**Kick-off: low racing quadcopter frame for 5 inch propellers**

Race pilots break frames every weekend. They want one that handles quickly and goes back together at the field. We are a specialist maker selling through dealers, and we want such a frame complete with motors, camera, flight electronics and radios. The pilot adds propellers and a battery. Plan on 3,000 a year. It is a middle-priced product: cost counts, but not ahead of weight and repair.

**Flight**
- Four rotors, 127 mm propellers on M5 shafts, 15 N of thrust each at full throttle.
- Supply: 22.2 V six-cell pack with an XT60 plug.
- Payload: 0.35 kg of pack and action camera on top, held by a strap 20 mm wide and 2 mm thick.
- At most 330 g without propellers and payload.
- For quick rolls, the pack's underside sits no more than 5 mm above the propeller seats.
- With propellers turning, it stays inside 340 x 300 mm.

**Camera**
- Micro type, 19 mm wide, with an M2 thread in each side.
- The pilot sets it by hand from level to at least 40 degrees up. It holds against 10 N on the front of the lens.
- An upright post between the front rotors must meet the frame before the lens.

**Abuse**
- Any corner takes a 100 N knock, up or down, at its outermost point.
- A broken corner is changed at the field with hand tools and no soldering.
- It flies over wet grass and grit. A chafed wire must not short through the structure.

**Standard parts it must accept**
- Motors with four M3 threads on a 16 or 19 mm circle.
- Flight board with a 30.5 mm square of M3 fixings.
- Video transmitter with a 16 mm square of M2 fixings.

Processes and suppliers are open.

The designer's answer:

**What the loads ask for**

I take 325 g as the mass estimate: about 311 g of parts, and the rest leads and solder. With 0.35 kg on top, the aircraft weighs 0.675 x 9.81 = 6.6 N. Four rotors at 15 N give 60 N, about nine times that. At full thrust the payload presses on the top with 60 x 0.35/0.675 = 31 N. The hard case for the structure is the 100 N knock at a corner, not flight.

**Placing the rotors round a narrow body**

The pack must sit low, so the top plate lies at propeller height and the blades have to pass beside it. I set the motors on a 225 mm diagonal, with arms 37 degrees off the cross axis. That puts the rotors 180 mm apart across and 135 mm fore and aft. The blades clear each other by 8.4 mm and the 36 mm wide top plate by 8.3 mm. The swept outline is 307 x 262 mm.

A square layout on the same diagonal loses. Its blades would overlap the corners of the top plate by about 1 mm.

**Keeping the pack low**

The top plate stands on 22 mm standoffs. The pack rests on its screw heads, 3.5 mm above the propeller seats. Standoffs of 30 mm would leave room for separate controller boards, but would lift the pack to 11.5 mm. So one flight board carries the processor, the gyro and four 40 A speed controllers. The stack bolts end 2.8 mm under the top plate, so a 2 mm strap passes with 0.8 mm to spare.

**Arms that come off**

A one-piece base with four arms needs fewer bolts, but one broken corner scraps it. I use four separate arms, all the same part, with two of them turned over. Their pointed roots meet in the middle between a 2 mm main plate and a 1.5 mm clamp plate. Each root lies 0.1 mm from the frame's centre lines, so in a crash the roots bear on each other once the bolts' play is used up.

Each arm has three M3 bolts from below. The inner and outer ones run into press nuts on the clamp plate. The middle one lies on the 30.5 mm square. An aluminium spacer is its nut, and it runs on as the stud for the flight board. Aluminium cone washers spread the bolt heads' load on the main plate.

**Sheet material: insulation against strength**

The plates are phenolic laminate and the arms glass-epoxy laminate. Both insulate, so standoffs, nuts and bolts are separate islands of metal, and a chafed lead finds no path through the frame. Phenolic is also light and cheap. Carbon fibre laminate is several times stronger and stiffer, but it conducts and costs more.

The arm needs the stronger sheet. It is cut along the weave, 4 mm thick and 16 mm wide at its waist. The weakest section is at the outer bolt, with 15.7 mm of net width and a modulus of 15.7 x 4²/6 = 42 mm³.
- Full thrust: 15 N x 82.5 mm / 42 = 30 MPa.
- Knock: 100 N x 104.7 mm / 42 = 250 MPa. Glass-epoxy bears about 350 MPa.

A phenolic arm, at roughly 120 MPa, would break near 50 N. Glass-epoxy costs 18 g more for the four. Carbon laminate, at about 600 MPa, would leave more in hand, but the boards and leads would then need their own insulation.

Full thrust also bends the arm about 1.2 mm, taking 22 GPa over the 76 mm outside the clamp. With a motor, its screws and the arm's end at about 38 g, that puts the first bending mode somewhere near 90 Hz. Phenolic, at 8 GPa, would put it near 55 Hz.

**Motors and current**

The motors are 2306 outrunners, 1600 KV, driving the propellers directly. Ideal power for 15 N through a 127 mm disc is 15^1.5/√(2 x 1.2 x 0.0127) = 333 W. At 55% efficiency that is about 600 W, or 0.2 N m at 29,000 rpm. The motor's peak is also 0.2 N m, so there is no margin. Its lasting 0.09 N m still gives nearly 7 N a rotor, over four times the weight in total.

A motor draws 35 A at peak, within its 40 A controller. Four motors at a lasting 15 A draw 60 A, which is the XT60's rating. At full throttle they draw 140 A, so full thrust is for bursts only.

**A camera that tilts but stays put**

The camera hangs between two 1.5 mm side plates whose tabs stand in slots in the main and top plates. The plates are 27 mm apart and the camera is 19 mm wide, so a 4 mm aluminium spacer fills each side. Each M2 screw clamps plate and spacer to the camera. A toothed link would hold more, but only in steps.

At 0.1 N m a screw pulls 0.1/(0.2 x 0.002) = 250 N. Friction at the spacers holds 2 x 250 x 0.2 x 1.9 mm = 0.19 N m. At worst the 10 N push acts on the lens's rim, 13.6 mm from the pivot, and needs 0.14 N m.

The case meets the top plate when level, and the rear cover meets the main plate at 45 degrees up. The lens swings into a notch in the top plate. At its worst angle it reaches 73.6 mm ahead of the middle.

The main plate's nose has to meet a post first. A nose of 75.4 mm would do with the frame level, but not once it flies more than a few degrees nose-down. A pilot tilts the camera up about as far as the frame flies nose-down, so I cover the camera's full 45 degrees. The lens's rim swings 13.6 mm from a pivot 60 mm ahead of the middle and 13.5 mm above the plate. The nose must therefore reach 60 + (13.6 + 13.5 x sin 45°)/cos 45° = 92.7 mm, and it reaches 94.9 mm. With the camera less than about 15 degrees up, it shows at the foot of the picture.

**Making 3,000 sets**

The plates and arms are milled from sheet on a spoil board: holes first, then windows, then outlines. The arms' glass wears cutters faster, and its dust must be drawn off at the cutter. This needs no tooling, and an outline can change between batches. It asks for radii in inside corners and for slots no narrower than a small cutter. Tumbling breaks the edges that leads and strap touch.

Standoffs are turned from hexagon bar, washers and camera spacers from round bar. The small video power board is made as an ordinary four-layer circuit board. Motors, camera, other electronics and fasteners are bought.

**Wires, plugs and antennas**

Three 20 AWG leads run from each motor along its arm, in two sleeves, to pads on top of the flight board's side edges. An iron reaches them with the board fitted. The board rides on silicone grommets to keep motor vibration from the gyro.

The XT60 plug points aft and is tied to the main plate, so plugging loads the frame and not the solder. A 470 µF capacitor lies across the supply on the clamp plate's tongue. Behind the camera, the power board makes 9 V for camera and transmitter, fed through a 1 A fuse at the flight board. The transmitter stands above it on nylon standoffs. The three JST SH plugs on these two boards have six, five and three poles, so no two are alike. The video whip stands out past the tail, and the receiver's dipole is tied under the rear right arm.

**Building it and changing an arm**

Press the nuts into the clamp plate, lay the arms on the main plate, clamp and bolt. Then come standoffs, motors, flight board and motor leads, followed by plug, antennas, power board, camera unit, transmitter and top plate.

To change an arm, take off the top plate and unscrew the motor, leaving its leads soldered. Remove the stack nut, hold the spacer with a 5.5 mm spanner, draw the three bolts and slide the arm out, easing its root past the standoff. The rear right arm also costs a cable tie.

**Check against the brief**

- Thrust, 15 N a rotor: to be tested. The motor is at its peak torque, and the plug is above its lasting rating.
- Payload, 0.35 kg: met. The top plate sees 53 MPa at 31 N, and phenolic bears about 120 MPa.
- Strap: met at rest, with 0.8 mm to spare. How far a soft pack presses the plate down at full thrust is to be tested. As a simple beam between the middle posts, with 31 N at mid-span, it sags 53 x 53²/(6 x 8,000 x 1.5) = 2.1 mm, which closes the gap. Either a closer sum shows less, or the top plate must be made stiffer.
- Mass, 330 g: estimate 325 g, to be weighed. Only 5 g are to spare.
- Pack height, 5 mm: met, 3.5 mm.
- Outline, 340 x 300 mm: met, 307 x 262 mm.
- Camera angle, 40 degrees: met, 0 to 45 degrees.
- Lens push, 10 N: 0.19 against 0.14 N m by sum. Friction varies and the screws' nylon patches take some of the torque, so to be tested.
- Post before lens: met up to 45 degrees nose-down. There the main plate still leads by 1.5 mm, or 1.1 mm with the camera plates pushed forward in their slots. In steeper flight a slim post can reach the lens first. That stays open: whoever set the brief must say whether it counts, and if so the nose must grow.
- Knock, 100 N: not shown. The arm's nominal 250 MPa is under about 350 MPa, but leaves out the stress peak beside the outer bolt's hole, which has to be worked out. The arm, the clamp and its press nuts are to be tested.
- Field repair without soldering: met for a broken arm, missed for a broken motor, whose three leads are soldered to the flight board. Each motor needs a three-pole plug in its leads, for 15 A lasting and 35 A peak, at some cost in weight and room. With 5 g to spare for all four, the plug's type, its place on the arm and the weight to be saved elsewhere have to be worked out.
- No short through the structure: met when dry. Phenolic takes up some water, so to be tested wet.
- Wet grass and grit on the boards: not shown. They stand open and have no protective coating yet; one has to be chosen and tried.
- Standard motor, board, transmitter and camera fixings, M5 shafts and XT60 plug: met, with slots for 16 to 19 mm motor circles, 30.5 and 16 mm squares, and M2 camera screws.
- Middle price: not costed. Bought parts, milling and assembly have to be priced at 3,000 a year before release.

The soldered motor leads are the main weakness. I would not release the frame for sale like this. The arms, the clamp and its press nuts also have to be tested at 100 N first, and the gyro's control in flight, since the arms' bending mode near 90 Hz may upset it.

Two smaller points need tests. The press nuts bear on narrow rings of laminate. The transmitter has no cooling air on the ground, so it is held at 25 mW until the motors are armed.

The model that follows doesn't have the motor plugs yet.

design.py (build123d, millimetres) builds the pieces and their assembly, and ends with product, the parts list, where each made piece names the folder of its shop programs. Its other words: bodies: what moves as one, the first standing still; joins: how the copies of a body hold; joints: a tree, each at 0 in the pose drawn; holds_by: the pair that keeps a setting, or hand, or load; flexible: thin and springy; stops: copies that meet at the end of a range; cables: drawn only; order: each copy with the way it comes from, and how far; show: about six seconds of the product at work; in_place: wound, tied or threaded where it sits; carries: the load of its use; yearly: how many are made in a year; spec: the ratings, loads, sizes and flows of such a product; drives: what moves each axis; tools: tool points with their payload; balances: it walks, flies, swims or balances. Part 1 of 2:

FILE: design.py
"""Low 5 inch FPV quadcopter frame with its motors, camera and boards. The nose points to -y."""

import math

from build123d import *


# Fasteners
M2, M3, M5 = 2, 3, 5
M2_PITCH, M3_PITCH, M5_PITCH = 0.4, 0.5, 0.8
M2_CLEAR, M3_CLEAR = 2.2, 3.2
M3_TAP_DRILL = M3 - M3_PITCH
ARM_BOLT_L, POST_SCREW_L, MOTOR_SCREW_L, CAMERA_SCREW_L = 10, 6, 8, 8
MOTOR_WASHER_D, MOTOR_WASHER_T = 6, 1  # with it a motor screw ends flush in the motor's foot, short of the windings
STACK_BOLT_L = 22  # each arm's middle bolt has an aluminium spacer as its nut, and runs on as the stud for the flight board
CAP_HEADS = {M2: (3.8, 1.5), M3: (5.5, 2.5)}  # ISO 4762: head diameter and key; the head is as high as the thread is thick
BUTTON_D, BUTTON_H, BUTTON_KEY = 5.7, 1.65, 2  # ISO 7380 M3
PRESS_NUT_D, PRESS_NUT_H, PRESS_SHANK_L = 5.5, 2, 1.4
PRESS_HOLE = 4.2
PRESS_SHANK_D = 4.26  # the shank's knurl, 4.7 over its teeth, cuts into the hole; it is drawn plain
LOCK_NUT_H, LOCK_NUT_HEX_H, LOCK_NUT_COLLAR_DS = 3, 1.8, (5.2, 4.4)  # low M3 nut with a nylon insert
LEAD_IN = 0.3

# Layers, from the floor up
PLATE_MATERIAL = "phenolic laminate"
MAIN_T, ARM_T, CLAMP_T, TOP_T, SIDE_T = 2, 4, 1.5, 1.5, 1.5
WASHER_D, WASHER_TIP_D, WASHER_H, WASHER_RIM, WASHER_FLOOR, WASHER_BORE = 8, 6.8, 3, 0.6, 0.8, 5.8
STANDOFF_L, STANDOFF_AF = 22, 5
STANDOFF_THREAD = 7
MAIN_Z = WASHER_FLOOR + M3
ARM_Z = MAIN_Z + MAIN_T
CLAMP_Z = ARM_Z + ARM_T
DECK_Z = CLAMP_Z + CLAMP_T
TOP_Z = ARM_Z + STANDOFF_L

# Arm: u runs out along it from the middle of the frame, v across
DIAGONAL, ARM_ANGLE = 225, 37
MOTOR_U = DIAGONAL / 2
QUARTERS = [(1, -1), (-1, -1), (-1, 1), (1, 1)]  # front left, front right, rear right, rear left
ROOT_HALF, ROOT_PLAY, ROOT_R = 10.5, 0.1, 1  # a knock takes up the bolts' play, and the roots then bear on each other along both centre lines
ARM_EDGE = [(55, 8, 300), (89, 8, 50), (103.5, 12.2, 12), (124.5, 12, 17)]  # corners as u, v, radius
ARM_TIP = (139.5, 0, 8)
INNER_BOLT_U, OUTER_BOLT_U = 8.75, 30
STACK_PITCH = 30.5  # standard flight controller square
SHAFT_RELIEF_D, TIP_HOLE_D, TIP_HOLE_OFFSET = 8, 8, 12
MOTOR_PCD, MOTOR_PCD_WIDE = 16, 19  # the slots take both standard motor patterns

# Plates: corners as x, y, radius, for the half at +x
BODY_HALF = 18
POST_X, POST_END_Y, POST_MID_Y = 14, 68, 26.5
BAY_Y = (POST_END_Y + POST_MID_Y) / 2
WINDOW_R = 1.5
MAIN_EDGE = [(0, -96, 20), (9, -93, 4), (BODY_HALF, -72.5, 10), (BODY_HALF, -38, 42), (33, -17, 7), (22.5, 0, 20), (33, 17, 7), (BODY_HALF, 38, 42), (BODY_HALF, 70, 3), (0, 74, 45)]  # the nose meets a post before the lens, up to 45 degrees nose-down
MAIN_WINDOWS = [  # centres of each window's corner radii
    [(-6, -63.5), (6, -63.5), (0, -55.3)],
    [(-6, 62), (0, 54), (6, 62)],
    [(-5, 32.5), (5, 32.5), (0, 40.5)],
    [(-3, -37.5), (3, -37.5), (6, -31.5), (-6, -31.5)],
]
RAIL_X = 10 + WINDOW_R  # inner edge of the rails beside the rear windows
MAIN_SIDE_WINDOWS = [
    [(8.8, -52.3), (8.8, -47.5), (5, -47.5), (7, -52.3)],
    [(RAIL_X - WINDOW_R, 38.5), (RAIL_X - WINDOW_R, 56), (5.8, 48.3), (5.8, 46.2)],
]
CLAMP_EDGE = [(0, -20.5, 40), (24.5, -25.8, 6.5), (32.6, -18, 6.5), (24.5, 0, 22), (32.6, 18, 6.5), (24.5, 25.8, 6.5), (9, 21, 2), (8, 30.5, 2.5)]
TIE_SLOT_L, TIE_SIDE_X, TIE_SIDE_PITCH, TIE_TAIL_Y, TIE_TAIL_PITCH = 3.8, 23.2, 7, 27.5, 8
TIE_SLOT_W = 1.6
TOP_EDGE = [(8.6, -54.3, 1.5), (8.6, -63, 12), (11, -72, 3.4), (BODY_HALF, -72, 3.9), (BODY_HALF, 72, 3.9), (11.4, 72, 3), (5, 58.5, 6.5)]
TOP_WINDOWS = [[(-5.3, -22), (5.3, -22), (0, -9.8)], [(-5.3, 22), (0, 9.8), (5.3, 22)], [(-4, 31), (4, 31), (0, 39)]]
TOP_SIDE_WINDOWS = [[(10, -12.5), (10, 12.5), (5.3, 1.5), (5.3, -1.5)], [(10, 38.5), (10, 56), (6.4, 48.3), (6.4, 46.2)]]
CROSS_SLOT_L, CROSS_SLOT_W, CROSS_SLOT_PITCH, CROSS_SLOTS, CROSS_SLOTS_Y = 17.5, 1.8, 6, 4, -40

# Camera plates: corners as y, height over the main plate, radius
SIDE_X = 13.5
TAB_L, TAB_PITCH, TAB_H, TAB_RELIEF_D = 6, 20.5, TOP_T, 1.7
TAB_SLOT_W = SIDE_T + 0.4  # takes the scatter of camera, spacers and sheet, which are screwed together before they go in
SIDE_FRONT, SIDE_REAR = -65, -29.5
SIDE_FRONT_EDGE = [(SIDE_FRONT, 17.5, 2), (-62.8, 11, 12), (SIDE_FRONT, 4.5, 2)]
SIDE_REAR_EDGE = [(SIDE_REAR, 4.6, 0.5), (-34.5, 6.4, 6), (-43, 11, 1), (-40, 14.8, 1), (-34, 11.6, 0.6), (-34, 17, 1.5), (SIDE_REAR, 18.2, 0.5)]
ARCH_W, ARCH_LOW, ARCH_HIGH = 8.5, 5.8, 4  # arches in the lower and the upper edge

# Micro camera, 19 wide with M2 side threads and an M12 lens; y runs back from its pivot
PIVOT_Y, PIVOT_H = -60, 13.5
PIVOT_Z = ARM_Z + PIVOT_H
TILT, TILT_MAX = 35, 45
CAMERA_W, CAMERA_H, CASE_FRONT, CASE_BACK = 19, 18, 4, 8
CAMERA_TOP = STANDOFF_L - PIVOT_H  # lies against the top plate when the camera looks level
HOLDER_D, HOLDER_NOSE, LUG_D, LUG_THREAD = 15, -2.5, 5, 3.3
LENS_THREAD, LENS_D, LENS_NECK, LENS_FRONT, LENS_RING_W, GLASS_D = 12, 16, -5, -11, 1.3, 10.5
CASE_WALL, COVER_T, SENSOR_BOARD_T, LENS_PITCH = 1, 2, 1, 0.5
CASE_SCREW_D, CASE_SCREW_PITCH, CASE_SCREW_L, CASE_SCREW_HEAD_D, CASE_SCREW_HEAD_H, CASE_SCREW_GRID, CASE_BOSS_D = 1.4, 0.3, 4, 2.4, 0.8, (13.6, 12.6), 3.6
HEEL_W, HEEL_Y, HEEL_LOW, HEEL_HIGH = 8, 13.5, -5.6, -2  # the cable's socket, which meets the main plate at full tilt
CAMERA_SPACER_D, CAMERA_SPACER_L = 6, SIDE_X - CAMERA_W / 2  # each side screw clamps its plate and spacer to the camera, which locks the tilt

# Motor 2306, heights over its mounting face
BELL_D, RING_Z, RING_TOP, RIM_TOP, RIM_W = 28, 5.5, 13, 14.2, 1.7
SPOKES, SPOKE_W, SPOKE_END_Z, SPOKE_R = 6, 2.2, 15, 0.6
SEAT_D, SEAT_Z, HUB_Z = 11, 17.7, 15
KNURL_PITCH, KNURL_DEEP, KNURL_GROOVES = 1.2, 0.1, 8
SHAFT_TOP, SHAFT_PLAIN, SHAFT_BORE = 31.5, 4, 2.2  # the M5 shaft takes a standard 5 inch propeller and its nut
FOOT_D, FOOT_H, FOOT_WEB = 5.2, 3, 4
SPOKE_TURNS = [28, 56, 43, 59]
RING_WALL, MAGNET_T, MAGNETS, MAGNET_ARC, MAGNET_H = 0.9, 1.4, 14, 21, 6.7
STATOR_D, STATOR_H, STATOR_Z, TEETH, TOOTH_W, SHOE_W, SHOE_T, YOKE_D = 23, 6, 6.2, 12, 1.5, 4.6, 0.7, 13.4
COIL_LOOPS, COIL_WIDTHS, COIL_END = 4, (3.5, 5), 1.5
TUBE_D, TUBE_COLLAR_D, TUBE_TOP = 10.6, 11.6, 13.4
BEARING_BORE, BEARING_D, BEARING_W, BEARING_SPLIT = 4, 9, 4, 5.6  # 684ZZ
BEARING_ZS = (2.2, TUBE_TOP - BEARING_W)
SHIM_T, END_SCREW_HEAD, END_SCREW_L, END_SCREW_D = 0.4, 1.2, 4, 2.5

# Motor leads, 20 AWG, in flat sleeves
LEAD_D, LEAD_PITCH, SLEEVE_WALL, SLEEVE_L = 1.9, 2, 0.5, 12.5
SLEEVE_US = (42.5, 90.5)
LEAD_H = SLEEVE_WALL + LEAD_PITCH / 2 + 0.05
PHASES, TAIL_D, TAIL_R = 3, 1, 9.2
LEAD_WAYS = [((27.8, 12.4, 18.2), (-0.4, -0.8, 0.5)), ((26.6, 15.2, 18), (-0.4, -0.75, 0.6)), ((25.4, 18.3, 17.6), (-0.4, -0.7, 0.7))]  # each lead's place and heading over the clamp
LEAD_ARRIVAL = (-1, -0.5, 0)

# Board stack
SPACER_L, SPACER_AF = 6, 5.5
GROMMET_D, GROMMET_HOLE, GROMMET_FLANGE, GROMMET_SQUEEZE = 6, 4, 1.5, 0.2  # standard M3 flight controller grommet; the lock nut is run down until each flange gives 0.2
GROMMET_FITTED = GROMMET_FLANGE - GROMMET_SQUEEZE
FLIGHT_Z = DECK_Z + SPACER_L + GROMMET_FITTED
FLIGHT_W, FLIGHT_T, PAD_T = 37, 1.6, 0.5  # the flight board, which drives the motors from the stack studs
FLIGHT_TOP = FLIGHT_Z + FLIGHT_T
FET_W, FET_H, FET_PITCH, DRIVER_W = 3.3, 0.9, 3.7, 4
BRIDGE_X, BRIDGE_Y, DRIVER_AT = 5.6, 9.8, 2.7
PROCESSOR_AT, PROCESSOR_H = (1, 0), 1
CHIPS = [(*PROCESSOR_AT, 7, 7, PROCESSOR_H), (1.5, -9.5, 6, 5, 1), (-4.5, -7.5, 3, 3, 0.8), (9, -6.5, 4, 4, 2), (9.5, 8, 3, 3, 0.8), (-5, 8, 3, 3, 0.8)]  # x, y, length, width, height
MOTOR_PAD_PITCH, MOTOR_PAD_W, MOTOR_PAD_L = 3.8, 2.8, 3.4  # on top along both side edges, where an iron reaches them with the board fitted
MOTOR_PADS = [((FLIGHT_W - MOTOR_PAD_L) / 2, (k + 0.5) * MOTOR_PAD_PITCH) for k in range(PHASES)]
USB_W, USB_L, USB_H = 7.5, 5.5, 2.6  # USB micro-B, under the right edge
FUSE_D, FUSE_L, FUSE_LEG, FUSE_AT = 3.2, 8, 1, (8.5, -14)  # stands between the pack's pad and the supply harness
LEG_D, LEG_HOLE = 0.6, 0.7  # leads of the fuse and the capacitor, and the latter's plated holes
SH_PITCH, SH_DEEP, SH_SOCKET_H, SH_MATED, WIRE_D = 1, 2.9, 4.25, 6.3, 0.7  # JST SH plugs on 30 AWG wire
SUPPLY_PAD_Y, RX_HOLE_Y = -17, -14  # where the harnesses are soldered to the flight board

# Battery lead: the plug points aft on the centre line, 18 from both rear propellers
PACK_LEAD_D, PACK_PAD_W, PACK_PAD_X = 4.3, 5, 6  # 12 AWG silicone wire
PACK_PAD_Y = (FLIGHT_W - PACK_PAD_W) / 2
PACK_LEAD_WAY = ((6.7, 38, 16.5), (0, 1, -0.55))  # round the capacitor, with slack for the grommets
XT60_W, XT60_H, XT60_L, XT60_PITCH, XT60_PIN, XT60_CUP, XT60_CUP_L = 15.6, 8.1, 15.5, 7.2, 3.5, 4.3, 4.5  # XT60 battery plug
XT60_KEY, XT60_WALL, XT60_MOUTH, XT60_COLLAR_X, XT60_COLLAR_W = 2.4, 0.7, 8, -3.5, 2
XT60_GRIP_W, XT60_GRIP_DEEP, XT60_SHEATH_L, XT60_SHEATH_STEP = 4, 0.6, 7, 0.4  # the tie lies in the grip's recess, and so holds the plug both ways
PLUG_Y, PLUG_Z = 63.5, ARM_Z + XT60_H / 2
PLUG_TIE_Y, PLUG_SLOT_W = PLUG_Y - XT60_COLLAR_X, 1.8
CAPACITOR_D, CAPACITOR_L, CAPACITOR_PITCH, CAPACITOR_Y, CAPACITOR_LEG_X = 8, 16, 3.5, 20.5, 5  # lies on the clamp plate's tongue, far below the battery strap

# Video gear in the nose bay, one board over the other on four nylon standoffs, and the receiver
VIDEO_PITCH, VIDEO_Y = 16, -35  # standard 16 mm square of small video transmitters
VIDEO_POST_AF, VIDEO_POST_L, VIDEO_WASHER_D, VIDEO_WASHER_T = 4, 12, 4, 1.5  # the washers keep the power board off the main plate
POWER_SCREW_L, VTX_SCREW_L = 10, 6
POWER_W, POWER_L, POWER_T, POWER_R = 22, 23, 1, 1.5
POWER_Z = ARM_Z + VIDEO_WASHER_T
POWER_SOCKETS = {"supply": (0, 8.8), "camera": (0.5, -8.8)}
VTX_HOLES = (-4.3, -8.5)  # the middle of the five holes for the transmitter's harness
RADIO_T, RADIO_CAN_H, TAPE_T = 1, 1.6, 1
VTX_W, VTX_Z = 20, POWER_Z + POWER_T + VIDEO_POST_L
SINK_L, SINK_BASE, SINK_FINS, FIN_T, FIN_H, FIN_PITCH = 19, 2, 5, 0.8, 3, 1.9  # stands under the top plate's cross slots
SINK_W = (SINK_FINS - 1) * FIN_PITCH + FIN_T
RX_W, RX_Z = 10, FLIGHT_TOP + PROCESSOR_H + TAPE_T
RADIO_PAD_INSET, CAMERA_LOOP, WIRE_BEND = 1.5, (0.5, -46.3, 18.8), 2.6
VTX_WIRE_WAY = ((-6.5, -38.1, 15), (-1, 0.9, 0.5))

# Antennas, outside the frame: the video whip past the tail, the receiver's dipole under the rear right arm
COAX_D, ANTENNA_D = 1.1, 3
WHIP_L, WHIP_Y, WHIP_TIE_Y = 52, 51.5, 54.5  # its last 26 radiate, behind the plates
WHIP_AT = (-BODY_HALF - ANTENNA_D / 2, WHIP_Y, MAIN_Z + MAIN_T / 2)
DIPOLE_SPAN, DIPOLE_D, DIPOLE_STEM, DIPOLE_U, DIPOLE_TIE_U, DIPOLE_ARM_HALF = 58, 1.6, 11, 46, 50, 8.4
DIPOLE_Z = ARM_Z - ANTENNA_D / 2
WHIP_COAX_WAY = [((-3, -27, VTX_Z - COAX_D / 2), (-0.2, 1, 0)), ((-7.5, -19.5, 16), (-0.6, 1, -0.8)), ((-10.8, -9, 11.85), (0, 1, 0)), ((-10.5, 21.5, 11.85), (0, 1, 0)),
                 ((-11.5, 32, 7.6), (-0.5, 1, -0.4)), ((-19, 42, 6.4), (-0.5, 1, -0.1))]  # under the flight board and along the right rail
DIPOLE_COAX_WAY = [((-3.4, 0, 23.75), (-1, 0.3, 0)), ((-10.2, 12, 22.5), (0, 1, -0.1)), ((-12.5, 21, 19), (-1, 0.35, -0.9)), ((-19.5, 26, 13), (-0.5, 1, -0.4)),
                   ((-23, 33, 8), (-0.3, 0.2, -1)), ((-27, 29.5, 3), (-0.6, -1, -0.1)), ((-32.5, 26.3, 3.6), (-1, 0, 0.2))]  # round the arm's rear edge

# Cable ties: strap width and thickness; head length, width and height
SMALL_TIE, LARGE_TIE = (2.5, 1, 5, 4.7, 3.6), (3.6, 1.2, 6.4, 6.2, 4.6)
TIE_CORNER_R = 0.1  # a strap's bend round a broken edge

UP, DOWN = (Align.CENTER, Align.CENTER, Align.MIN), (Align.CENTER, Align.CENTER, Align.MAX)


def polar(radius, degrees):
    return radius * math.cos(math.radians(degrees)), radius * math.sin(math.radians(degrees))


def on_arm(u, v=0):
    """The frame's x and y of a point on the rear left arm."""
    return tuple(Vector(u, v).rotate(Axis.Z, ARM_ANGLE))[:2]


def four(x, y):
    return [(sx * x, sy * y) for sx, sy in QUARTERS]


INNER_BOLTS, OUTER_BOLTS, STACK_BOLTS = four(*on_arm(INNER_BOLT_U)), four(*on_arm(OUTER_BOLT_U)), four(STACK_PITCH / 2, STACK_PITCH / 2)
NUT_BOLTS = INNER_BOLTS + OUTER_BOLTS
POSTS = four(POST_X, POST_END_Y) + four(POST_X, POST_MID_Y)
TAB_YS = (-BAY_Y - TAB_PITCH / 2, -BAY_Y + TAB_PITCH / 2)
TAB_SLOTS = [(side * (SIDE_X + SIDE_T / 2), y) for side in (1, -1) for y in TAB_YS]
VIDEO_HOLES = four(VIDEO_PITCH / 2, VIDEO_PITCH / 2)
VIDEO_POSTS = [(x, VIDEO_Y + y) for x, y in VIDEO_HOLES]
MOTORS = four(*on_arm(MOTOR_U))
HEADINGS = [math.degrees(math.atan2(y, x)) for x, y in MOTORS]
CASE_SCREWS = [(x, z + CAMERA_TOP - CAMERA_H / 2) for x, z in four(CASE_SCREW_GRID[0] / 2, CASE_SCREW_GRID[1] / 2)]
MOTOR_FEET = [polar(MOTOR_PCD / 2, 45 + 90 * k) for k in range(4)]


def outline(corners):
    """A plate's outline through corners (x, y, radius), anticlockwise."""
    with BuildSketch(mode=Mode.PRIVATE) as sketch:
        Polygon(*[(x, y) for x, y, _ in corners], align=None)
        for x, y, radius in corners:
            if radius:
                fillet(sketch.vertices().sort_by_distance((x, y, 0))[0], radius)
    return sketch.sketch


def both_halves(corners):
    return corners + [(-x, y, radius) for x, y, radius in reversed(corners) if x]


def windows(middle, sides):
    """Lightening windows round the centres of their corner radii; those of the sides come in pairs."""
    with BuildSketch(mode=Mode.PRIVATE) as sketch:
        for centres in middle + sides + [[(-x, y) for x, y in reversed(side)] for side in sides]:
            Polygon(*centres, align=None)
        offset(amount=WINDOW_R)
    return sketch.sketch


# Frame
def make_arm():
    """One arm serves all four corners: it is turned over for two of them."""
    slope = math.tan(math.radians(ARM_ANGLE))
    point = Vector(ROOT_PLAY, ROOT_PLAY).rotate(Axis.Z, -ARM_ANGLE)
    root = [(point.X + (ROOT_HALF - point.Y) * slope, ROOT_HALF, ROOT_R), (point.X, point.Y, ROOT_R), (point.X + (ROOT_HALF + point.Y) / slope, -ROOT_HALF, ROOT_R)]
    stack_hole = Vector(STACK_PITCH / 2, STACK_PITCH / 2).rotate(Axis.Z, -ARM_ANGLE)
    with BuildPart() as arm:
        extrude(outline(root + [(u, -v, radius) for u, v, radius in ARM_EDGE] + [ARM_TIP] + ARM_EDGE[::-1]), ARM_T)
        with Locations((INNER_BOLT_U, 0), stack_hole, (OUTER_BOLT_U, 0)):
            Hole(M3_CLEAR / 2)
        with BuildSketch():
            with Locations((MOTOR_U, 0)):
                Circle(SHAFT_RELIEF_D / 2)
                with PolarLocations((MOTOR_PCD + MOTOR_PCD_WIDE) / 4, 4, 45):
                    SlotCenterToCenter((MOTOR_PCD_WIDE - MOTOR_PCD) / 2, M3_CLEAR)
            with Locations((MOTOR_U + TIP_HOLE_OFFSET, 0)):
                Circle(TIP_HOLE_D / 2)
        extrude(amount=ARM_T, mode=Mode.SUBTRACT)
    return arm.part


def make_main_plate():
    with BuildPart() as plate:
        extrude(outline(both_halves(MAIN_EDGE)), MAIN_T)
        extrude(windows(MAIN_WINDOWS, MAIN_SIDE_WINDOWS), MAIN_T, mode=Mode.SUBTRACT)
        with Locations(*NUT_BOLTS, *STACK_BOLTS, *POSTS):
            Hole(M3_CLEAR / 2)
        with Locations(*VIDEO_POSTS):
            Hole(M2_CLEAR / 2)
        with BuildSketch():
            with Locations(*TAB_SLOTS):
                SlotCenterToCenter(TAB_L, TAB_SLOT_W, rotation=90)
            with Locations((0, PLUG_TIE_Y)), GridLocations(XT60_W + PLUG_SLOT_W, 0, 2, 1):
                SlotCenterToCenter(LARGE_TIE[0], PLUG_SLOT_W, rotation=90)
        extrude(amount=MAIN_T, mode=Mode.SUBTRACT)
    return plate.part


def make_clamp_plate():
    with BuildPart() as plate:
        extrude(outline(both_halves(CLAMP_EDGE)), CLAMP_T)
        with Locations(*STACK_BOLTS):
            Hole(M3_CLEAR / 2)
        with Locations(*[(x, y, CLAMP_T) for x, y in NUT_BOLTS]):
            CounterSinkHole(PRESS_HOLE / 2, PRESS_HOLE / 2 + LEAD_IN, counter_sink_angle=90)
        with BuildSketch():  # slots for the builder's cable ties, at either side and at the tail
            with Locations(*four(TIE_SIDE_X, TIE_SIDE_PITCH / 2)):
                SlotOverall(TIE_SLOT_L, TIE_SLOT_W)
            with Locations((TIE_TAIL_PITCH / 2, TIE_TAIL_Y), (-TIE_TAIL_PITCH / 2, TIE_TAIL_Y)):
                SlotOverall(TIE_SLOT_L, TIE_SLOT_W, rotation=90)
        extrude(amount=CLAMP_T, mode=Mode.SUBTRACT)
    return plate.part


def make_top_plate():
    with BuildPart() as plate:
        extrude(outline(both_halves(TOP_EDGE)), TOP_T)
        extrude(windows(TOP_WINDOWS, TOP_SIDE_WINDOWS), TOP_T, mode=Mode.SUBTRACT)
        with Locations(*POSTS):
            Hole(M3_CLEAR / 2)
        with BuildSketch():
            with Locations(*TAB_SLOTS):
                SlotCenterToCenter(TAB_L, TAB_SLOT_W, rotation=90)
            with Locations((0, CROSS_SLOTS_Y)), GridLocations(0, CROSS_SLOT_PITCH, 1, CROSS_SLOTS):
                SlotOverall(CROSS_SLOT_L, CROSS_SLOT_W)
        extrude(amount=TOP_T, mode=Mode.SUBTRACT)
    return plate.part


def make_camera_plate():
    """Lies flat: its x is the frame's y, its y the height over the main plate."""
    edge = [(SIDE_FRONT, 0, 0), (SIDE_REAR, 0, 0), *SIDE_REAR_EDGE, (SIDE_REAR, STANDOFF_L, 0), (SIDE_FRONT, STANDOFF_L, 0), *SIDE_FRONT_EDGE]
    with BuildPart() as plate:
        extrude(outline(edge), SIDE_T)
        with BuildSketch() as tabs:
            with Locations(*[(y, h) for y in TAB_YS for h in (0, STANDOFF_L)]):
                Rectangle(TAB_L, 2 * TAB_H)
            chamfer(tabs.vertices(), LEAD_IN)
        extrude(amount=SIDE_T)
        with BuildSketch():
            with Locations((-BAY_Y, 0)):
                SlotOverall(2 * ARCH_LOW, ARCH_W, rotation=90)
            with Locations((-BAY_Y, STANDOFF_L + ARCH_W / 2 - ARCH_HIGH)):
                Circle(ARCH_W / 2)
            relief = TAB_RELIEF_D / 2 * math.sqrt(0.5)  # clears the cutter's radius from the tabs' roots
            with Locations(*[(y + way * (TAB_L / 2 + relief), h) for y in TAB_YS for way in (1, -1) for h in (-relief, STANDOFF_L + relief)]):
                Circle(TAB_RELIEF_D / 2)
        extrude(amount=SIDE_T, mode=Mode.SUBTRACT)
        with Locations((PIVOT_Y, PIVOT_H)):
            Hole(M2_CLEAR / 2)
    return plate.part


def make_standoff():
    with BuildPart() as post:
        with BuildSketch():
            RegularPolygon(STANDOFF_AF / 2, 6, major_radius=False)
        extrude(amount=STANDOFF_L)
        Hole(M3_TAP_DRILL / 2)
        with Locations(Plane.XY.offset(STANDOFF_L), -Plane.XY):
            CounterSinkHole(M3 / 2, M3 / 2 + LEAD_IN / 2, STANDOFF_THREAD, counter_sink_angle=90)
    return post.part


def make_cone_washer():
    """Its wide face lies on z = 0, and the bolt's head sinks into the cone."""
    with BuildPart() as washer:
        with BuildSketch(Plane.XZ):
            Polygon((0, 0), (WASHER_D / 2, 0), (WASHER_D / 2, WASHER_RIM), (WASHER_TIP_D / 2, WASHER_H), (0, WASHER_H), align=None)
        revolve(axis=Axis.Z)
        with Locations((0, 0, WASHER_H)):
            CounterBoreHole(M3_CLEAR / 2, WASHER_BORE / 2, WASHER_H - WASHER_FLOOR)
    return washer.part


def make_camera_spacer():
    with BuildPart() as spacer:
        Cylinder(CAMERA_SPACER_D / 2, CAMERA_SPACER_L, align=UP)
        chamfer(spacer.edges().filter_by(GeomType.CIRCLE), LEAD_IN)
        Hole(M2_CLEAR / 2)
    return spacer.part


# Fasteners
def make_cap_screw(d, length):
    head, key = CAP_HEADS[d]
    with BuildPart() as screw:
        Cylinder(head / 2, d, align=UP)
        Cylinder(d / 2, length, align=DOWN)
        ends = screw.edges().group_by(Axis.Z)
        chamfer(ends[0] + ends[-1], d / 10)
        with BuildSketch(Plane.XY.offset(d)):
            RegularPolygon(key / 2, 6, major_radius=False)
        extrude(amount=-0.55 * d, mode=Mode.SUBTRACT)
    return screw.part


def make_button_screw(length):
    rim, crown = 0.25, 1.3
    with BuildPart() as screw:
        with BuildSketch(Plane.XZ):
            with BuildLine():
                Polyline((crown, BUTTON_H), (0, BUTTON_H), (0, -length), (M3 / 2 - LEAD_IN, -length), (M3 / 2, LEAD_IN - length), (M3 / 2, 0), (BUTTON_D / 2, 0), (BUTTON_D / 2, rim))
                RadiusArc((BUTTON_D / 2, rim), (crown, BUTTON_H), -M3)
            make_face()
        revolve(axis=Axis.Z)
        with BuildSketch(Plane.XY.offset(BUTTON_H)):
            RegularPolygon(BUTTON_KEY / 2, 6, major_radius=False)
        extrude(amount=-1.1, mode=Mode.SUBTRACT)
    return screw.part


def make_press_nut():
    with BuildPart() as nut:
        Cylinder(PRESS_NUT_D / 2, PRESS_NUT_H, align=UP)
        Cylinder(PRESS_SHANK_D / 2, PRESS_SHANK_L, align=DOWN)
        fillet(nut.edges().group_by(Axis.Z)[-1], LEAD_IN)
        chamfer(nut.edges().group_by(Axis.Z)[0], LEAD_IN / 2)
        with Locations((-Plane.XY).offset(PRESS_SHANK_L)):
            CounterSinkHole(M3 / 2, M3 / 2 + LEAD_IN / 2, counter_sink_angle=90)
    return nut.part


def make_hexagon(across_flats, height, thread):
    """A spacer that is tapped through."""
    with BuildPart() as spacer:
        with BuildSketch():
            RegularPolygon(across_flats / 2, 6, major_radius=False)
        extrude(amount=height)
        Hole(thread / 2)
    return spacer.part


def make_stack_nut():
    with BuildPart() as nut:
        with BuildSketch():
            RegularPolygon(SPACER_AF / 2, 6, major_radius=False)
        extrude(amount=LOCK_NUT_HEX_H)
        with Locations((0, 0, LOCK_NUT_HEX_H)):
            Cone(LOCK_NUT_COLLAR_DS[0] / 2, LOCK_NUT_COLLAR_DS[1] / 2, LOCK_NUT_H - LOCK_NUT_HEX_H, align=UP)
        Hole(M3 / 2)
    return nut.part


def make_grommet():
    """At its free size; the board's underside lies on z = 0."""
    with BuildPart() as grommet:
        with Locations((0, 0, FLIGHT_T / 2)):
            Cylinder(GROMMET_D / 2, FLIGHT_T + 2 * GROMMET_FLANGE)
        fillet(grommet.edges().filter_by(GeomType.CIRCLE), LEAD_IN)
        with BuildSketch():
            Circle(GROMMET_D)
            Circle(GROMMET_HOLE / 2, mode=Mode.SUBTRACT)
        extrude(amount=FLIGHT_T, mode=Mode.SUBTRACT)
        Hole(M3 / 2)
    return grommet.part


def make_ring(bore, outside, height):
    with BuildPart() as ring:
        Cylinder(outside / 2, height, align=UP)
        Hole(bore / 2)
    return ring.part


def tie_corners(x0, x1, y0, y1):
    return [(x, y, TIE_CORNER_R) for x in (x0 + TIE_CORNER_R, x1 - TIE_CORNER_R) for y in (y0 + TIE_CORNER_R, y1 - TIE_CORNER_R)]


def make_tie(size, bundle, head, outward=(0, 1, 0)):
    """A cable tie drawn tight round the circles (x, y, radius) of its bundle; its head stands outward on the bundle at the point given."""
    width, thickness, head_l, head_w, head_h = size
    with BuildPart() as tie:
        with BuildSketch():
            for grow, mode in ((thickness, Mode.ADD), (0, Mode.SUBTRACT)):
                make_hull([Pos(x, y) * Edge.make_circle(radius + grow) for x, y, radius in bundle], mode=mode)
        extrude(amount=width / 2, both=True)
        with BuildSketch(Plane((*head, 0), x_dir=(0, 0, 1), z_dir=outward).offset(thickness / 2)):
            RectangleRounded(head_w, head_l, head_l / 5)
        extrude(amount=head_h - thickness / 2)
    return tie.part


# The ties below have their y upward, and their origin at the height of the frame's floor
def make_plug_tie():
    half, top = XT60_W / 2, ARM_Z + XT60_H - XT60_GRIP_DEEP
    key = XT60_KEY - XT60_GRIP_DEEP
    return make_tie(LARGE_TIE, tie_corners(-half, half - key, MAIN_Z, top) + tie_corners(-half, half, MAIN_Z, top - key), (-XT60_PITCH / 2, top))


def make_capacitor_tie():
    half, radius = (TIE_TAIL_PITCH - TIE_SLOT_W) / 2, CAPACITOR_D / 2
    return make_tie(SMALL_TIE, tie_corners(-half, half, CLAMP_Z, DECK_Z) + [(0, DECK_Z + radius, radius)], (0, DECK_Z + CAPACITOR_D))


def make_whip_tie():
    x, _, z = WHIP_AT
    return make_tie(SMALL_TIE, tie_corners(-BODY_HALF, -RAIL_X, MAIN_Z, ARM_Z) + [(x, z, ANTENNA_D / 2)], (-POST_X, ARM_Z))


def make_dipole_tie():
    sleeve = [(way * LEAD_PITCH, CLAMP_Z + LEAD_H, LEAD_H) for way in (1, -1)]
    bundle = tie_corners(-DIPOLE_ARM_HALF, DIPOLE_ARM_HALF, ARM_Z, CLAMP_Z) + sleeve + [(0, DIPOLE_Z, ANTENNA_D / 2)]
    return make_tie(SMALL_TIE, bundle, (DIPOLE_ARM_HALF, ARM_Z + ARM_T / 2), (1, 0, 0))


# Motor: its leads leave toward -x
def make_motor_base():
    with BuildPart() as base:
        with BuildSketch() as cross:
            Circle(TUBE_COLLAR_D / 2)
            with PolarLocations(0, 2, 45, 180):
                Rectangle(MOTOR_PCD, FOOT_WEB)
            with Locations(*MOTOR_FEET):
                Circle(FOOT_D / 2)
            fillet(cross.vertices(), 0.4)
        extrude(amount=FOOT_H)
        Cylinder(TUBE_COLLAR_D / 2, STATOR_Z, align=UP)
        Cylinder(TUBE_D / 2, TUBE_TOP, align=UP)
        with Locations(*MOTOR_FEET):
            Hole(M3 / 2)
        with Locations((0, 0, TUBE_TOP)):
            CounterBoreHole(BEARING_D / 2 - 0.5, BEARING_D / 2, BEARING_W)
        Cylinder(BEARING_D / 2, BEARING_ZS[0] + BEARING_W, align=UP, mode=Mode.SUBTRACT)
    return base.part


def make_motor_stator():
    with BuildPart() as stator:
        with BuildSketch(Plane.XY.offset(STATOR_Z)):
            Circle(YOKE_D / 2)
            with PolarLocations(0, TEETH):
                Rectangle(STATOR_D / 2, TOOTH_W, align=(Align.MIN, Align.CENTER))
            with PolarLocations(STATOR_D / 2 - SHOE_T, TEETH):
                Rectangle(SHOE_T, SHOE_W, align=(Align.MIN, Align.CENTER))
            Circle(STATOR_D / 2, mode=Mode.INTERSECT)
            Circle(TUBE_D / 2, mode=Mode.SUBTRACT)
        extrude(amount=STATOR_H)
    return stator.part


def make_motor_windings():
    """Twelve coils, the ring of wires that links them, and the tails of the three phases."""
    start, end = YOKE_D / 2 + 0.1, STATOR_D / 2 - SHOE_T - 0.1
    step = (end - start) / COIL_LOOPS
    with BuildPart(mode=Mode.PRIVATE) as coil:
        for k in range(COIL_LOOPS):
            width = COIL_WIDTHS[0] + (COIL_WIDTHS[1] - COIL_WIDTHS[0]) * k / (COIL_LOOPS - 1)
            with BuildSketch(Plane.YZ.offset(start + k * step)):
                SlotOverall(STATOR_H + 2 * COIL_END - 0.3 * (k % 2), width, rotation=90)
            extrude(amount=step)
        Box(STATOR_D, TOOTH_W, STATOR_H, mode=Mode.SUBTRACT)
    link_z = STATOR_Z - COIL_END - TAIL_D / 2
    with BuildPart() as windings:
        with BuildSketch(Plane.XY.offset(link_z)):
            Circle(TAIL_R + 0.4)
            Circle(TAIL_R - 1.6, mode=Mode.SUBTRACT)
        extrude(amount=TAIL_D)
        with Locations((0, 0, STATOR_Z + STATOR_H / 2)), PolarLocations(0, TEETH):
            add(coil.part)
        with Locations((TAIL_D / 2 - TAIL_R, 0, LEAD_H - TAIL_D / 2)), GridLocations(0, LEAD_PITCH, 1, PHASES):
            Cylinder(TAIL_D / 2, link_z + TAIL_D - LEAD_H, align=UP)
    return windings.part


def make_motor_ring():
    with BuildPart() as ring:
        with Locations((0, 0, RING_Z)):
            Cylinder(BELL_D / 2, RING_TOP - RING_Z, align=UP)
        chamfer(ring.edges().group_by(Axis.Z)[0], LEAD_IN)
        Hole(BELL_D / 2 - RING_WALL)
    return ring.part


def make_motor_magnet():
    with BuildPart() as magnet:
        with BuildSketch(Plane.XZ):
            with Locations((BELL_D / 2 - RING_WALL - MAGNET_T / 2, STATOR_Z + STATOR_H / 2)):
                Rectangle(MAGNET_T, MAGNET_H)
        revolve(axis=Axis.Z, revolution_arc=MAGNET_ARC)
    return magnet.part


def make_motor_cap():
    rim, seat = BELL_D / 2, SEAT_D / 2
    spigot_z = STATOR_Z + (STATOR_H + MAGNET_H) / 2
    with BuildPart(mode=Mode.PRIVATE) as spoke:
        with BuildSketch(Plane.XZ):
            Polygon((seat - 1, HUB_Z), (rim - RIM_W - 1, RIM_TOP), (rim - RIM_W + 0.2, RING_TOP + 0.4), (rim - 0.2, RING_TOP + 0.4), (rim - 0.2, SPOKE_END_Z), (seat - 1, SEAT_Z - 2 * KNURL_DEEP), align=None)
        extrude(amount=SPOKE_W / 2, both=True)
        fillet(spoke.faces().sort_by(Axis.Z)[-1].edges().sort_by(SortBy.LENGTH)[-2:], SPOKE_R)
    with BuildPart() as cap:
        with BuildSketch(Plane.XZ) as section:
            Polygon((rim - RIM_W, spigot_z), (rim - RING_WALL, spigot_z), (rim - RING_WALL, RING_TOP), (rim, RING_TOP), (rim, RIM_TOP), (rim - RIM_W, RIM_TOP), align=None)
            fillet(section.vertices().group_by(Axis.Y)[-1], 0.4)
            Polygon((BEARING_BORE / 2, TUBE_TOP), (BEARING_SPLIT / 2 - 0.1, TUBE_TOP), (BEARING_SPLIT / 2 - 0.1, RIM_TOP), (seat, HUB_Z - 0.2), (seat, SEAT_Z), (BEARING_BORE / 2, SEAT_Z), align=None)
        revolve(axis=Axis.Z)
        with PolarLocations(0, SPOKES):
            add(spoke.part)
        for plane in (Plane.XZ, Plane.YZ):  # the knurl that grips the propeller
            with BuildSketch(plane):
                with Locations((0, SEAT_Z)), GridLocations(KNURL_PITCH, 0, KNURL_GROOVES, 1):
                    Polygon((-0.4 * KNURL_PITCH, 0), (0, -KNURL_DEEP), (0.4 * KNURL_PITCH, 0), align=None)
            extrude(amount=SEAT_D, both=True, mode=Mode.SUBTRACT)
    return cap.part


def make_motor_shaft():
    with BuildPart() as shaft:
        with Locations((0, 0, BEARING_ZS[0])):
            Cylinder(BEARING_BORE / 2, SEAT_Z - BEARING_ZS[0], align=UP)
        with Locations((0, 0, SEAT_Z)):
            Cylinder(M5 / 2, SHAFT_TOP - SEAT_Z, align=UP)
        chamfer(shaft.edges().group_by(Axis.Z)[-1], 0.6)
        with Locations((0, 0, SHAFT_TOP)):
            Hole(SHAFT_BORE / 2)
        Cylinder(END_SCREW_D / 2, BEARING_ZS[0] + END_SCREW_L, align=UP, mode=Mode.SUBTRACT)
    return shaft.part


def make_motor_end_screw():
    with BuildPart() as screw:
        Cylinder(BEARING_SPLIT / 2 - 0.1, END_SCREW_HEAD, align=DOWN)
        Cylinder(END_SCREW_D / 2, END_SCREW_L, align=UP)
        with BuildSketch(Plane.XY.offset(-END_SCREW_HEAD)):
            RegularPolygon(0.75, 6, major_radius=False)
        extrude(amount=1, mode=Mode.SUBTRACT)
    return screw.part


def make_lead_sleeve():
    with BuildPart() as sleeve:
        with BuildSketch(Plane.YZ):
            with Locations((0, LEAD_H)):
                SlotCenterToCenter(2 * LEAD_PITCH, 2 * LEAD_H)
                SlotCenterToCenter(2 * LEAD_PITCH, 2 * (LEAD_H - SLEEVE_WALL), mode=Mode.SUBTRACT)
        extrude(amount=SLEEVE_L)
    return sleeve.part


# Camera: looks along -y, and pivots about x
def camera_plane(y):
    """Across the camera at y, centred on its case and facing back."""
    return Plane((0, y, CAMERA_TOP - CAMERA_H / 2), x_dir=(-1, 0, 0), z_dir=(0, 1, 0))


def make_camera_case():
    with BuildPart() as case:
        with BuildSketch(camera_plane(CASE_FRONT)):
            RectangleRounded(CAMERA_W, CAMERA_H, 2)
        extrude(amount=CASE_BACK - CASE_FRONT)
        fillet(case.edges().group_by(Axis.Y)[0], 0.6)
        with BuildSketch():
            Polygon((0, HOLDER_NOSE), (HOLDER_D / 2 - 0.6, HOLDER_NOSE), (HOLDER_D / 2, HOLDER_NOSE + 0.6), (HOLDER_D / 2, CASE_FRONT - 0.4), (HOLDER_D / 2 + 0.3, CASE_FRONT), (0, CASE_FRONT), align=None)
        revolve(axis=Axis.Y)
        with BuildSketch(Plane.YZ):
            with Locations((CASE_FRONT / 2, 0)):
                SlotCenterToCenter(CASE_FRONT, LUG_D)
        extrude(amount=CAMERA_W / 2, both=True)
        with BuildSketch(camera_plane(CASE_BACK)):
            RectangleRounded(CAMERA_W - 2 * CASE_WALL, CAMERA_H - 2 * CASE_WALL, 1)
        extrude(amount=CASE_FRONT + CASE_WALL - CASE_BACK, mode=Mode.SUBTRACT)
        with Locations(camera_plane(CASE_BACK - SENSOR_BOARD_T)), GridLocations(*CASE_SCREW_GRID, 2, 2):
            boss = CASE_BACK - SENSOR_BOARD_T - CASE_FRONT - CASE_WALL
            Cylinder(CASE_BOSS_D / 2, boss, align=DOWN)
            Cylinder(CASE_SCREW_D / 2, boss + CASE_WALL / 2, align=DOWN, mode=Mode.SUBTRACT)
        with Locations(Plane.XZ):
            Hole(LENS_THREAD / 2)
        with Locations(Plane.YZ.offset(CAMERA_W / 2), (-Plane.YZ).offset(CAMERA_W / 2)):
            Cylinder(M2 / 2, LUG_THREAD, align=DOWN, mode=Mode.SUBTRACT)
    return case.part


def make_camera_board():
    with BuildPart() as board:
        with BuildSketch(camera_plane(CASE_BACK)):
            RectangleRounded(CAMERA_W - 2 * CASE_WALL, CAMERA_H - 2 * CASE_WALL, 1)
        extrude(amount=-SENSOR_BOARD_T)
        with Locations(camera_plane(CASE_BACK)), GridLocations(*CASE_SCREW_GRID, 2, 2):
            Hole(CASE_SCREW_D / 2 + 0.05)
        with Locations((0, CASE_BACK - SENSOR_BOARD_T, 0)):
            Box(7, 1.6, 6)  # 1/3 inch sensor
    return board.part


def make_camera_cover():
    with BuildPart() as cover:
        with BuildSketch(camera_plane(CASE_BACK)):
            RectangleRounded(CAMERA_W, CAMERA_H, 2)
        extrude(amount=COVER_T)
        chamfer(cover.edges().group_by(Axis.Y)[-1], 1.2)
        with Locations(camera_plane(CASE_BACK + COVER_T)), GridLocations(*CASE_SCREW_GRID, 2, 2):
            CounterBoreHole(CASE_SCREW_D / 2 + 0.05, CASE_SCREW_HEAD_D / 2 + 0.1, CASE_SCREW_HEAD_H)
        with Locations((0, CASE_BACK, HEEL_LOW)):
            Box(HEEL_W, HEEL_Y - CASE_BACK, HEEL_HIGH - HEEL_LOW, align=(Align.CENTER, Align.MIN, Align.MIN))
    return cover.part


def make_case_screw():
    with BuildPart() as screw:
        Cylinder(CASE_SCREW_HEAD_D / 2, CASE_SCREW_HEAD_H, align=UP)
        Cylinder(CASE_SCREW_D / 2, CASE_SCREW_L, align=DOWN)
        with Locations((0, 0, CASE_SCREW_HEAD_H)), PolarLocations(0, 2, 0, 180):
            Box(CASE_SCREW_D, 0.3, CASE_SCREW_HEAD_H, mode=Mode.SUBTRACT)
    return screw.part


def make_lens_barrel():
    inner = LENS_D / 2 - LENS_RING_W
    with BuildPart() as barrel:
        with BuildSketch():
            Polygon((GLASS_D / 2, LENS_FRONT + 0.5), (inner, LENS_FRONT + 0.2), (inner, LENS_FRONT + 0.8), (LENS_D / 2, LENS_FRONT + 0.8), (LENS_D / 2, LENS_NECK - 1.5), (LENS_THREAD / 2 + 1, LENS_NECK),
                    (LENS_THREAD / 2 + 1, HOLDER_NOSE), (LENS_THREAD / 2, HOLDER_NOSE), (LENS_THREAD / 2, CASE_FRONT), (3, CASE_FRONT), (3, LENS_FRONT + 3), (GLASS_D / 2, LENS_FRONT + 3), align=None)
        revolve(axis=Axis.Y)
    return barrel.part


def make_lens_ring():
    with BuildPart() as ring:
        with BuildSketch():
            with Locations((LENS_D / 2, LENS_FRONT)):
                Rectangle(LENS_RING_W, 0.8, align=(Align.MAX, Align.MIN))
        revolve(axis=Axis.Y)
    return ring.part


def make_lens_glass():
    with BuildPart() as glass:
        with BuildSketch():
            with BuildLine():
                Polyline((GLASS_D / 2, LENS_FRONT + 0.5), (GLASS_D / 2, LENS_FRONT + 3), (0, LENS_FRONT + 3), (0, LENS_FRONT - 0.7))
                TangentArc((0, LENS_FRONT - 0.7), (GLASS_D / 2, LENS_FRONT + 0.5), tangent=(1, 0))
            make_face()
        revolve(axis=Axis.Y)
    return glass.part


# Boards
def make_flight_board():
    """Processor, gyro and video overlay above, the four bridges of six transistors below."""
    with BuildPart() as board:
        with BuildSketch():
            RectangleRounded(FLIGHT_W, FLIGHT_W, (FLIGHT_W - STACK_PITCH) / 2)
        extrude(amount=FLIGHT_T)
        with Locations(*STACK_BOLTS):
            Hole(GROMMET_HOLE / 2)
        with Locations((CAPACITOR_LEG_X, PACK_PAD_Y), (-CAPACITOR_LEG_X, PACK_PAD_Y)):
            Hole(LEG_HOLE / 2)
        for x, y, length, width, height in CHIPS:
            with Locations((x, y, FLIGHT_T)):
                Box(length, width, height, align=UP)
        with Locations(*four(BRIDGE_X, BRIDGE_Y)), GridLocations(FET_PITCH, FET_PITCH, 3, 2):
            Box(FET_W, FET_W, FET_H, align=DOWN)
        with Locations(*four(DRIVER_AT, DRIVER_AT)):
            Box(DRIVER_W, DRIVER_W, FET_H, align=DOWN)  # each bridge's controller and gate driver
    return board.part


def make_pad(length, width):
    with BuildPart() as pad:
        Box(length, width, PAD_T, align=UP)
        fillet(pad.edges().filter_by(Axis.Z), 0.5)
    return pad.part


def make_usb_socket():
    with BuildPart() as socket:
        with BuildSketch(Plane.YZ) as shell:
            with Locations((0, USB_H / 2)):
                Rectangle(USB_W, USB_H)
            chamfer(shell.vertices().group_by(Axis.Y)[0], 0.9)
        extrude(amount=-USB_L)
        offset(amount=-0.3, openings=socket.faces().sort_by(Axis.X)[-1])
        with Locations((-USB_L / 2 - 0.3, 0, USB_H * 0.6)):
            Box(USB_L - 1, 5, 0.6)
    return socket.part


def make_battery_plug():
    """The shroud, open toward -x, with two corners cut as its key; the sheath that snaps over the cups is drawn in one with it"""
    with BuildPart() as plug:
        with BuildSketch(Plane.YZ) as section:
            Rectangle(XT60_W, XT60_H)
            chamfer(section.vertices().group_by(Axis.X)[-1], XT60_KEY)
        extrude(amount=-XT60_L)
        with BuildSketch(Plane.YZ.offset(-XT60_L)):
            add(section.sketch_local)
            offset(amount=-XT60_WALL)
        extrude(amount=XT60_MOUTH, mode=Mode.SUBTRACT)
        with BuildSketch(Plane.YZ):
            add(section.sketch_local)
            offset(amount=-XT60_SHEATH_STEP)
            with GridLocations(XT60_PITCH, 0, 2, 1):
                Circle(XT60_CUP / 2, mode=Mode.SUBTRACT)
        extrude(amount=XT60_SHEATH_L)
        with Locations((XT60_COLLAR_X, 0, XT60_H / 2), (XT60_COLLAR_X, 0, -XT60_H / 2)):
            Box(XT60_GRIP_W, XT60_W, 2 * XT60_GRIP_DEEP, mode=Mode.SUBTRACT)
        with Locations(Plane.YZ), GridLocations(XT60_PITCH, 0, 2, 1):
            Hole(XT60_PIN / 2)
        with Locations(Plane.YZ.offset(XT60_COLLAR_X)), GridLocations(XT60_PITCH, 0, 2, 1):
            Cylinder(XT60_CUP / 2, XT60_COLLAR_W, mode=Mode.SUBTRACT)
    return plug.part

def make_battery_pin():
    with BuildPart() as pin:
        with Locations(Plane.YZ):
            Cylinder(XT60_PIN / 2, XT60_L - 1, align=DOWN)
            Cylinder(XT60_CUP / 2, XT60_CUP_L, align=UP)
        with Locations(Plane.YZ.offset(XT60_COLLAR_X)):
            Cylinder(XT60_CUP / 2, XT60_COLLAR_W)  # the shroud is moulded round this collar
        chamfer(pin.edges().group_by(Axis.X)[0], 0.6)
        with Locations(Plane.YZ.offset(XT60_CUP_L)):
            Hole(XT60_PIN / 2, XT60_CUP_L - 1)
    return pin.part


def make_capacitor():
    """Lies along +y on z = 0; its legs spread, and rise through the flight board to the battery pads."""
    axis = CAPACITOR_D / 2
    with BuildPart() as can:
        with Locations((0, CAPACITOR_L / 2, axis)):
            Cylinder(CAPACITOR_D / 2, CAPACITOR_L, rotation=(90, 0, 0))
        fillet(can.edges().filter_by(GeomType.CIRCLE), 0.5)
        for way in (1, -1):
            root, foot = (way * CAPACITOR_PITCH / 2, 0, axis), (way * CAPACITOR_LEG_X, PACK_PAD_Y - CAPACITOR_Y, FLIGHT_TOP - DECK_Z)
            with BuildLine() as leg:
                FilletPolyline(root, (root[0], -2 * LEG_D, axis), (*foot[:2], axis), foot, radius=LEG_D)
            with BuildSketch(Plane(root, z_dir=(0, -1, 0))):
                Circle(LEG_D / 2)
            sweep(path=leg.wire())
    return can.part


def make_fuse():
    """Lies along y on z = 0 in its sleeve; the rear leg is soldered on the board's pad for pack voltage, the front one is joined to the red wire."""
    with BuildPart() as fuse:
        with Locations((0, 0, FUSE_D / 2)):
            Cylinder(FUSE_D / 2, FUSE_L, rotation=(90, 0, 0))
        chamfer(fuse.edges().filter_by(GeomType.CIRCLE), FUSE_D / 4)
        with BuildLine() as leg:
            FilletPolyline((0, FUSE_L / 2, FUSE_D / 2), (0, FUSE_L / 2 + FUSE_LEG, FUSE_D / 2), (0, FUSE_L / 2 + FUSE_LEG, 0), radius=LEG_D)
        with BuildSketch(Plane(leg.wire() @ 0, z_dir=(0, 1, 0))):
            Circle(LEG_D / 2)
        sweep(path=leg.wire())
    return fuse.part


def make_sh_connector(poles):
    """Socket with its keyed plug in it; the wires leave along +z."""
    with BuildPart() as connector:
        Box((poles + 2) * SH_PITCH, SH_DEEP, SH_SOCKET_H, align=UP)
        Box((poles + 1) * SH_PITCH, SH_DEEP - 0.8, SH_MATED, align=UP)
    return connector.part


def make_power_board():
    with BuildPart() as board:
        with BuildSketch():
            RectangleRounded(POWER_W, POWER_L, POWER_R)
        extrude(amount=POWER_T)
        with Locations(*VIDEO_HOLES):
            Hole(M2_CLEAR / 2)
    return board.part


def make_transmitter():
    with BuildPart() as board:
        with BuildSketch():
            RectangleRounded(VTX_W, VTX_W, (VTX_W - VIDEO_PITCH) / 2)
        extrude(amount=RADIO_T)
        with Locations(*VIDEO_HOLES):
            Hole(M2_CLEAR / 2)
    return board.part


def make_heat_sink():
    """The transmitter's finned cover, which is also its screen."""
    with BuildPart() as sink:
        Box(SINK_W, SINK_L, SINK_BASE, align=UP)
        with Locations((0, 0, SINK_BASE)), GridLocations(FIN_PITCH, 0, SINK_FINS, 1):
            Box(FIN_T, SINK_L, FIN_H, align=UP)
    return sink.part


def make_receiver_tape():
    with BuildPart() as tape:
        with BuildSketch():
            RectangleRounded(RX_W, RX_W, POWER_R)
        extrude(amount=-TAPE_T)
    return tape.part


def make_receiver():
    with BuildPart() as radio:
        Box(RX_W, RX_W, RADIO_T, align=UP)
        with Locations((0, 1.2, RADIO_T)):
            Box(RX_W - 3, RX_W - 4, RADIO_CAN_H, align=UP)  # its screening can
    return radio.part


def make_whip():
    """A sleeve dipole in its tube, along +y."""
    with BuildPart() as whip:
        with Locations(Plane.ZX):
            Cylinder(ANTENNA_D / 2, WHIP_L, align=UP)
        fillet(whip.edges().group_by(Axis.Y)[-1], ANTENNA_D / 3)
    return whip.part


def make_dipole():
    """A T, with its stem along +x."""
    with BuildPart() as dipole:
        with Locations(Plane.YZ):
            Cylinder(ANTENNA_D / 2, DIPOLE_STEM, align=UP)
        with Locations((DIPOLE_STEM - DIPOLE_D, 0, 0)):
            Cylinder(DIPOLE_D / 2, DIPOLE_SPAN, rotation=(90, 0, 0))
    return dipole.part


if __name__ == "__main__":
    arm, main_plate, clamp_plate, top_plate, camera_plate = make_arm(), make_main_plate(), make_clamp_plate(), make_top_plate(), make_camera_plate()
    standoff, cone_washer, camera_spacer = make_standoff(), make_cone_washer(), make_camera_spacer()
    arm_bolt, stack_bolt, camera_screw = make_cap_screw(M3, ARM_BOLT_L), make_cap_screw(M3, STACK_BOLT_L), make_cap_screw(M2, CAMERA_SCREW_L)
    post_screw, motor_screw, motor_washer = make_button_screw(POST_SCREW_L), make_button_screw(MOTOR_SCREW_L), make_ring(M3_CLEAR, MOTOR_WASHER_D, MOTOR_WASHER_T)
    press_nut, stack_spacer, stack_nut, grommet = make_press_nut(), make_hexagon(SPACER_AF, SPACER_L, M3), make_stack_nut(), make_grommet()
    power_screw, transmitter_screw = make_cap_screw(M2, POWER_SCREW_L), make_cap_screw(M2, VTX_SCREW_L)
    video_washer, video_post = make_ring(M2_CLEAR, VIDEO_WASHER_D, VIDEO_WASHER_T), make_hexagon(VIDEO_POST_AF, VIDEO_POST_L, M2)
    base, stator, windings, ring, magnet = make_motor_base(), make_motor_stator(), make_motor_windings(), make_motor_ring(), make_motor_magnet()
    cap, shaft, end_screw, sleeve = make_motor_cap(), make_motor_shaft(), make_motor_end_screw(), make_lead_sleeve()
    outer_ring, inner_ring = make_ring(BEARING_SPLIT + 0.1, BEARING_D, BEARING_W), make_ring(BEARING_BORE, BEARING_SPLIT, BEARING_W)
    shim = make_ring(END_SCREW_D + 0.1, BEARING_SPLIT - 0.2, SHIM_T)
    case_screw, motor_pad, battery_pad, battery_pin = make_case_screw(), make_pad(MOTOR_PAD_L, MOTOR_PAD_W), make_pad(PACK_PAD_W, PACK_PAD_W), make_battery_pin()

    over, upright = Rot(180, 0, 0), Rot(90, 0, 0)
    arms = [Location((0, 0, CLAMP_Z), (0, 0, heading)) for heading in HEADINGS]
    motors = [place * Pos(MOTOR_U, 0) for place in arms]
    bells = [Location((x, y, CLAMP_Z), (0, 0, turn)) for (x, y), turn in zip(MOTORS, SPOKE_TURNS)]
    camera = Location((0, PIVOT_Y, PIVOT_Z), (-TILT, 0, 0))
    sides = [camera * Rot(0, 90 * way, 0) for way in (1, -1)]
    flight, power, transmitter = Pos(0, 0, FLIGHT_Z), Pos(0, VIDEO_Y, POWER_Z), Pos(0, VIDEO_Y, VTX_Z)
    plug, receiver, rear_right = Location((0, PLUG_Y, PLUG_Z), (0, 0, -90)), Pos(*PROCESSOR_AT, RX_Z), Rot(0, 0, HEADINGS[2])

    assembly = Compound(children=[
        Pos(0, 0, MAIN_Z) * main_plate,  # Main plate-1
        *[place * (Pos(0, 0, -ARM_T) if sx == sy else over) * arm for place, (sx, sy) in zip(arms, QUARTERS)],  # Arm
        Pos(0, 0, CLAMP_Z) * clamp_plate,  # Clamp plate-1
        Pos(0, 0, TOP_Z) * top_plate,  # Top plate-1
        *[Plane.YZ.offset(x).location * Pos(0, ARM_Z) * camera_plate for x in (SIDE_X, -SIDE_X - SIDE_T)],  # Camera plate
        *[Location((x, y, ARM_Z), (0, 0, 90)) * standoff for x, y in POSTS],  # Standoff
        *[Pos(x, y, DECK_Z) * press_nut for x, y in NUT_BOLTS],  # Press nut
        *[Pos(x, y, MAIN_Z) * over * cone_washer for x, y in NUT_BOLTS + STACK_BOLTS],  # Cone washer
        *[Pos(x, y, MAIN_Z - WASHER_FLOOR) * over * arm_bolt for x, y in NUT_BOLTS],  # Arm bolt
        *[Pos(x, y, MAIN_Z - WASHER_FLOOR) * over * stack_bolt for x, y in STACK_BOLTS],  # Stack bolt
        *[Pos(x, y, DECK_Z) * stack_spacer for x, y in STACK_BOLTS],  # Stack spacer
        *[Pos(x, y, FLIGHT_Z) * grommet for x, y in STACK_BOLTS],  # Grommet
        *[Pos(x, y, FLIGHT_TOP + GROMMET_FITTED) * stack_nut for x, y in STACK_BOLTS],  # Stack nut
        *[Pos(x, y, MAIN_Z) * over * post_screw for x, y in POSTS],  # Bottom screw
        *[Pos(x, y, TOP_Z + TOP_T) * post_screw for x, y in POSTS],  # Top screw
        *[place * Pos(x, y, -ARM_T) * over * motor_washer for place in motors for x, y in MOTOR_FEET],  # Motor washer
        *[place * Pos(x, y, -ARM_T - MOTOR_WASHER_T) * over * motor_screw for place in motors for x, y in MOTOR_FEET],  # Motor screw
        *[place * base for place in motors],  # Motor base
        *[place * stator for place in motors],  # Motor stator
        *[place * windings for place in motors],  # Motor windings
        *[place * Pos(0, 0, z) * outer_ring for place in motors for z in BEARING_ZS],  # Motor bearing outer ring
        *[place * Pos(0, 0, z) * inner_ring for place in bells for z in BEARING_ZS],  # Motor bearing inner ring
        *[place * ring for place in bells],  # Motor ring
        *[place * Rot(0, 0, 360 / MAGNETS * k) * magnet for place in bells for k in range(MAGNETS)],  # Motor magnet
        *[place * cap for place in bells],  # Motor cap
        *[place * shaft for place in bells],  # Motor shaft
        *[place * Pos(0, 0, BEARING_ZS[0] - SHIM_T) * shim for place in bells],  # Motor shim
        *[place * Pos(0, 0, BEARING_ZS[0] - SHIM_T) * end_screw for place in bells],  # Motor end screw
        *[place * Pos(u, 0) * sleeve for place in arms for u in SLEEVE_US],  # Lead sleeve
        camera * make_camera_case(),  # Camera case-1
        camera * make_camera_board(),  # Camera board-1
        camera * make_camera_cover(),  # Camera cover-1
        *[camera * Location((x, CASE_BACK + COVER_T - CASE_SCREW_HEAD_H, z), (-90, 0, 0)) * case_screw for x, z in CASE_SCREWS],  # Case screw
